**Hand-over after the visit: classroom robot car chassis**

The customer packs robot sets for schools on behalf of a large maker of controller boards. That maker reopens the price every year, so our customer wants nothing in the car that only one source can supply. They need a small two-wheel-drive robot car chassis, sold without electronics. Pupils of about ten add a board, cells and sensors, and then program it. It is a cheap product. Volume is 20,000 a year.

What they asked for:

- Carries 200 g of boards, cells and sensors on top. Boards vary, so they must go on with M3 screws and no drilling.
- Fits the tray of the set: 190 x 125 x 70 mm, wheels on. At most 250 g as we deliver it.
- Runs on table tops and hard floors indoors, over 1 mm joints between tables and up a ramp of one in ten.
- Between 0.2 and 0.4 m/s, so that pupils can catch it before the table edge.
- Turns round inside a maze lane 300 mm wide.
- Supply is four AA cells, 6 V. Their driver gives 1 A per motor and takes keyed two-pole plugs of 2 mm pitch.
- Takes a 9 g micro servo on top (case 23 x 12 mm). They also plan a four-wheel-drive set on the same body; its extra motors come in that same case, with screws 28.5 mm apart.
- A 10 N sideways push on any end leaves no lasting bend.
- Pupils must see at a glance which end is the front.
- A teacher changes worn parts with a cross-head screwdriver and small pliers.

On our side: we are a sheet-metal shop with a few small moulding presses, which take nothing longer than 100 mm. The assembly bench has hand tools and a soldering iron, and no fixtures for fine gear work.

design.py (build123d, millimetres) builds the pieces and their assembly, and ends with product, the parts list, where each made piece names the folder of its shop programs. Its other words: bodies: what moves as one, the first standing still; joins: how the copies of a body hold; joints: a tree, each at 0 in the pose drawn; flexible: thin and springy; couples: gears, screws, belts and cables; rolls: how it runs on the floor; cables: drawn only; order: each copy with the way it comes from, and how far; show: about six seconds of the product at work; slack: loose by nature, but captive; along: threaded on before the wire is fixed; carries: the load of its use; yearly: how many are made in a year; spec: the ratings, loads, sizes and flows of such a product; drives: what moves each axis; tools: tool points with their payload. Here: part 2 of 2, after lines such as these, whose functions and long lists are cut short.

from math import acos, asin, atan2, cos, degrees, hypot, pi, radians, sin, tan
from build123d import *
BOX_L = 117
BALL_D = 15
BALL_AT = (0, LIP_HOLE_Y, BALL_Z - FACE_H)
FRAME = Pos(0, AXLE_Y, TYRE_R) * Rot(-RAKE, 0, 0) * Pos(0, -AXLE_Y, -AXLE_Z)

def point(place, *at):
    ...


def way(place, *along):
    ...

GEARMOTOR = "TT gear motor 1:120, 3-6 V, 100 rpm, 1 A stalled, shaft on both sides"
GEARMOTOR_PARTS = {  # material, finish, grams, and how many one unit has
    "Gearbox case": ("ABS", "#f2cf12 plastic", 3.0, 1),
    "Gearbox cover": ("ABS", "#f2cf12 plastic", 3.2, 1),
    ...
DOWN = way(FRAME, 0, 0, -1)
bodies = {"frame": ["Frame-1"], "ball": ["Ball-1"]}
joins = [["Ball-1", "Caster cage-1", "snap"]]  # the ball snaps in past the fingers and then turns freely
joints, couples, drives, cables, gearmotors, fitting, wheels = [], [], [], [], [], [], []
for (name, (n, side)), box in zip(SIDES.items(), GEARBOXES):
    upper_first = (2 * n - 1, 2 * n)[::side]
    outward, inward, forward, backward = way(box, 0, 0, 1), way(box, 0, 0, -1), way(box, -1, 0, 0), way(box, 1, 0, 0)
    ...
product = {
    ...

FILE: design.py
    "pieces": {
        "Frame": {"folder": "frame", "material": "aluminium 5052-H32", "finish": "#9c1026 anodised aluminium"},
        "Caster cage": {"folder": "caster_cage", "material": "acetal (POM)", "finish": "white plastic"},
        "Wheel": {"folder": "wheel", "material": "ABS", "finish": "black plastic"},
        "Tyre": {"folder": "tyre", "material": "silicone", "finish": "black rubber"},
        **{piece: {"bought": GEARMOTOR, "material": material, "finish": finish, "grams": grams} for piece, (material, finish, grams, _) in GEARMOTOR_PARTS.items()},
        "Plug": {"bought": "JST PH plug, 2 poles, 2 A, crimped on 26 AWG leads", "material": "nylon", "finish": "white plastic", "grams": 0.2},
        "Cable tie": {"bought": "nylon cable tie, 2.5 wide, 80 N", "material": "nylon", "finish": "black plastic", "grams": 0.15, "flexible": True},
        "Ball": {"bought": "BALL 15", "finish": "chrome"},
        # The M3 screws and nuts are plain and run on freely. 0.15 N m clamps with 250 N, which the plastic under them bears.
        "Motor screw": {"bought": "ISO7045 M3x25"},
        "Caster screw": {"bought": "ISO7045 M3x6"},
        "Nut": {"bought": "ISO4032 M3"},
        "Hub screw": {"bought": "TAPPING 2x8"},  # ordered with the size 1 cross recess
    },
    "bodies": bodies,
    "joins": joins,
    "joints": joints + [{"name": "caster", "type": "ball", "on": "frame", "moves": "ball", "at": point(FRAME, *BALL_AT), "axis": [1, 0, 0], "slack": True}],
    "couples": couples,
    "drives": drives,
    "rolls": {"along": [0, -1, 0], "wheels": [["left wheel", "Tyre-1"], ["right wheel", "Tyre-2"]]},
    "tools": [{"on": "Frame-1", "at": point(FRAME, 0, BOX_L / 2, 0), "payload_kg": 0.2}],
    # Supply: the buyer's four AA cells, 6 V and 2 A, through their switch (the only stop) and a dual H-bridge of 1 A a channel; the kit has none of these.
    # Left motor: channel A, by Plug-1 and a red and a black 26 AWG lead. Right motor: channel B, by Plug-2 and its two leads.
    # Each motor takes 0.16 A free, 0.36 A at its rating and 1 A stalled; plugs and leads bear 2 A. A slow 0.5 A fuse in each channel of the buyer's driver ends a lasting stall.
    # There are no brakes, encoders, sensors or fans.
    "cables": cables,
    "order": [
        *gearmotors,
        {"group": "caster", "steps": [{"put": ["Caster cage-1"]}, {"put": ["Ball-1"], "from": DOWN, "travel": 18}]},
        {"put": ["Frame-1"]},
        {"put": ["@caster"], "from": DOWN, "travel": 10},
        {"put": ["Caster screw-1", "Caster screw-2"], "from": DOWN, "travel": 15},
        *fitting,
        {"put": ["Plug-1", "Plug-2"], "path": [way(FRAME, 0, 0, 1), way(FRAME, 0, 15, 0), way(FRAME, 0, 0, -30)]},
        *wheels,
    ],
    "show": [{"move": {"roll": mm, "caster.turn": round(degrees(2 * mm / BALL_D))}, "seconds": seconds} for mm, seconds in ((300, 2), (-100, 2.5), (0, 1.5))],
    "carries": [{"on": ["Frame-1"], "newtons": 2}],  # a controller, four AA cells and sensors
    "spec": {"size": [170, 113, 61], "grams": 205, "volts": 6},
}
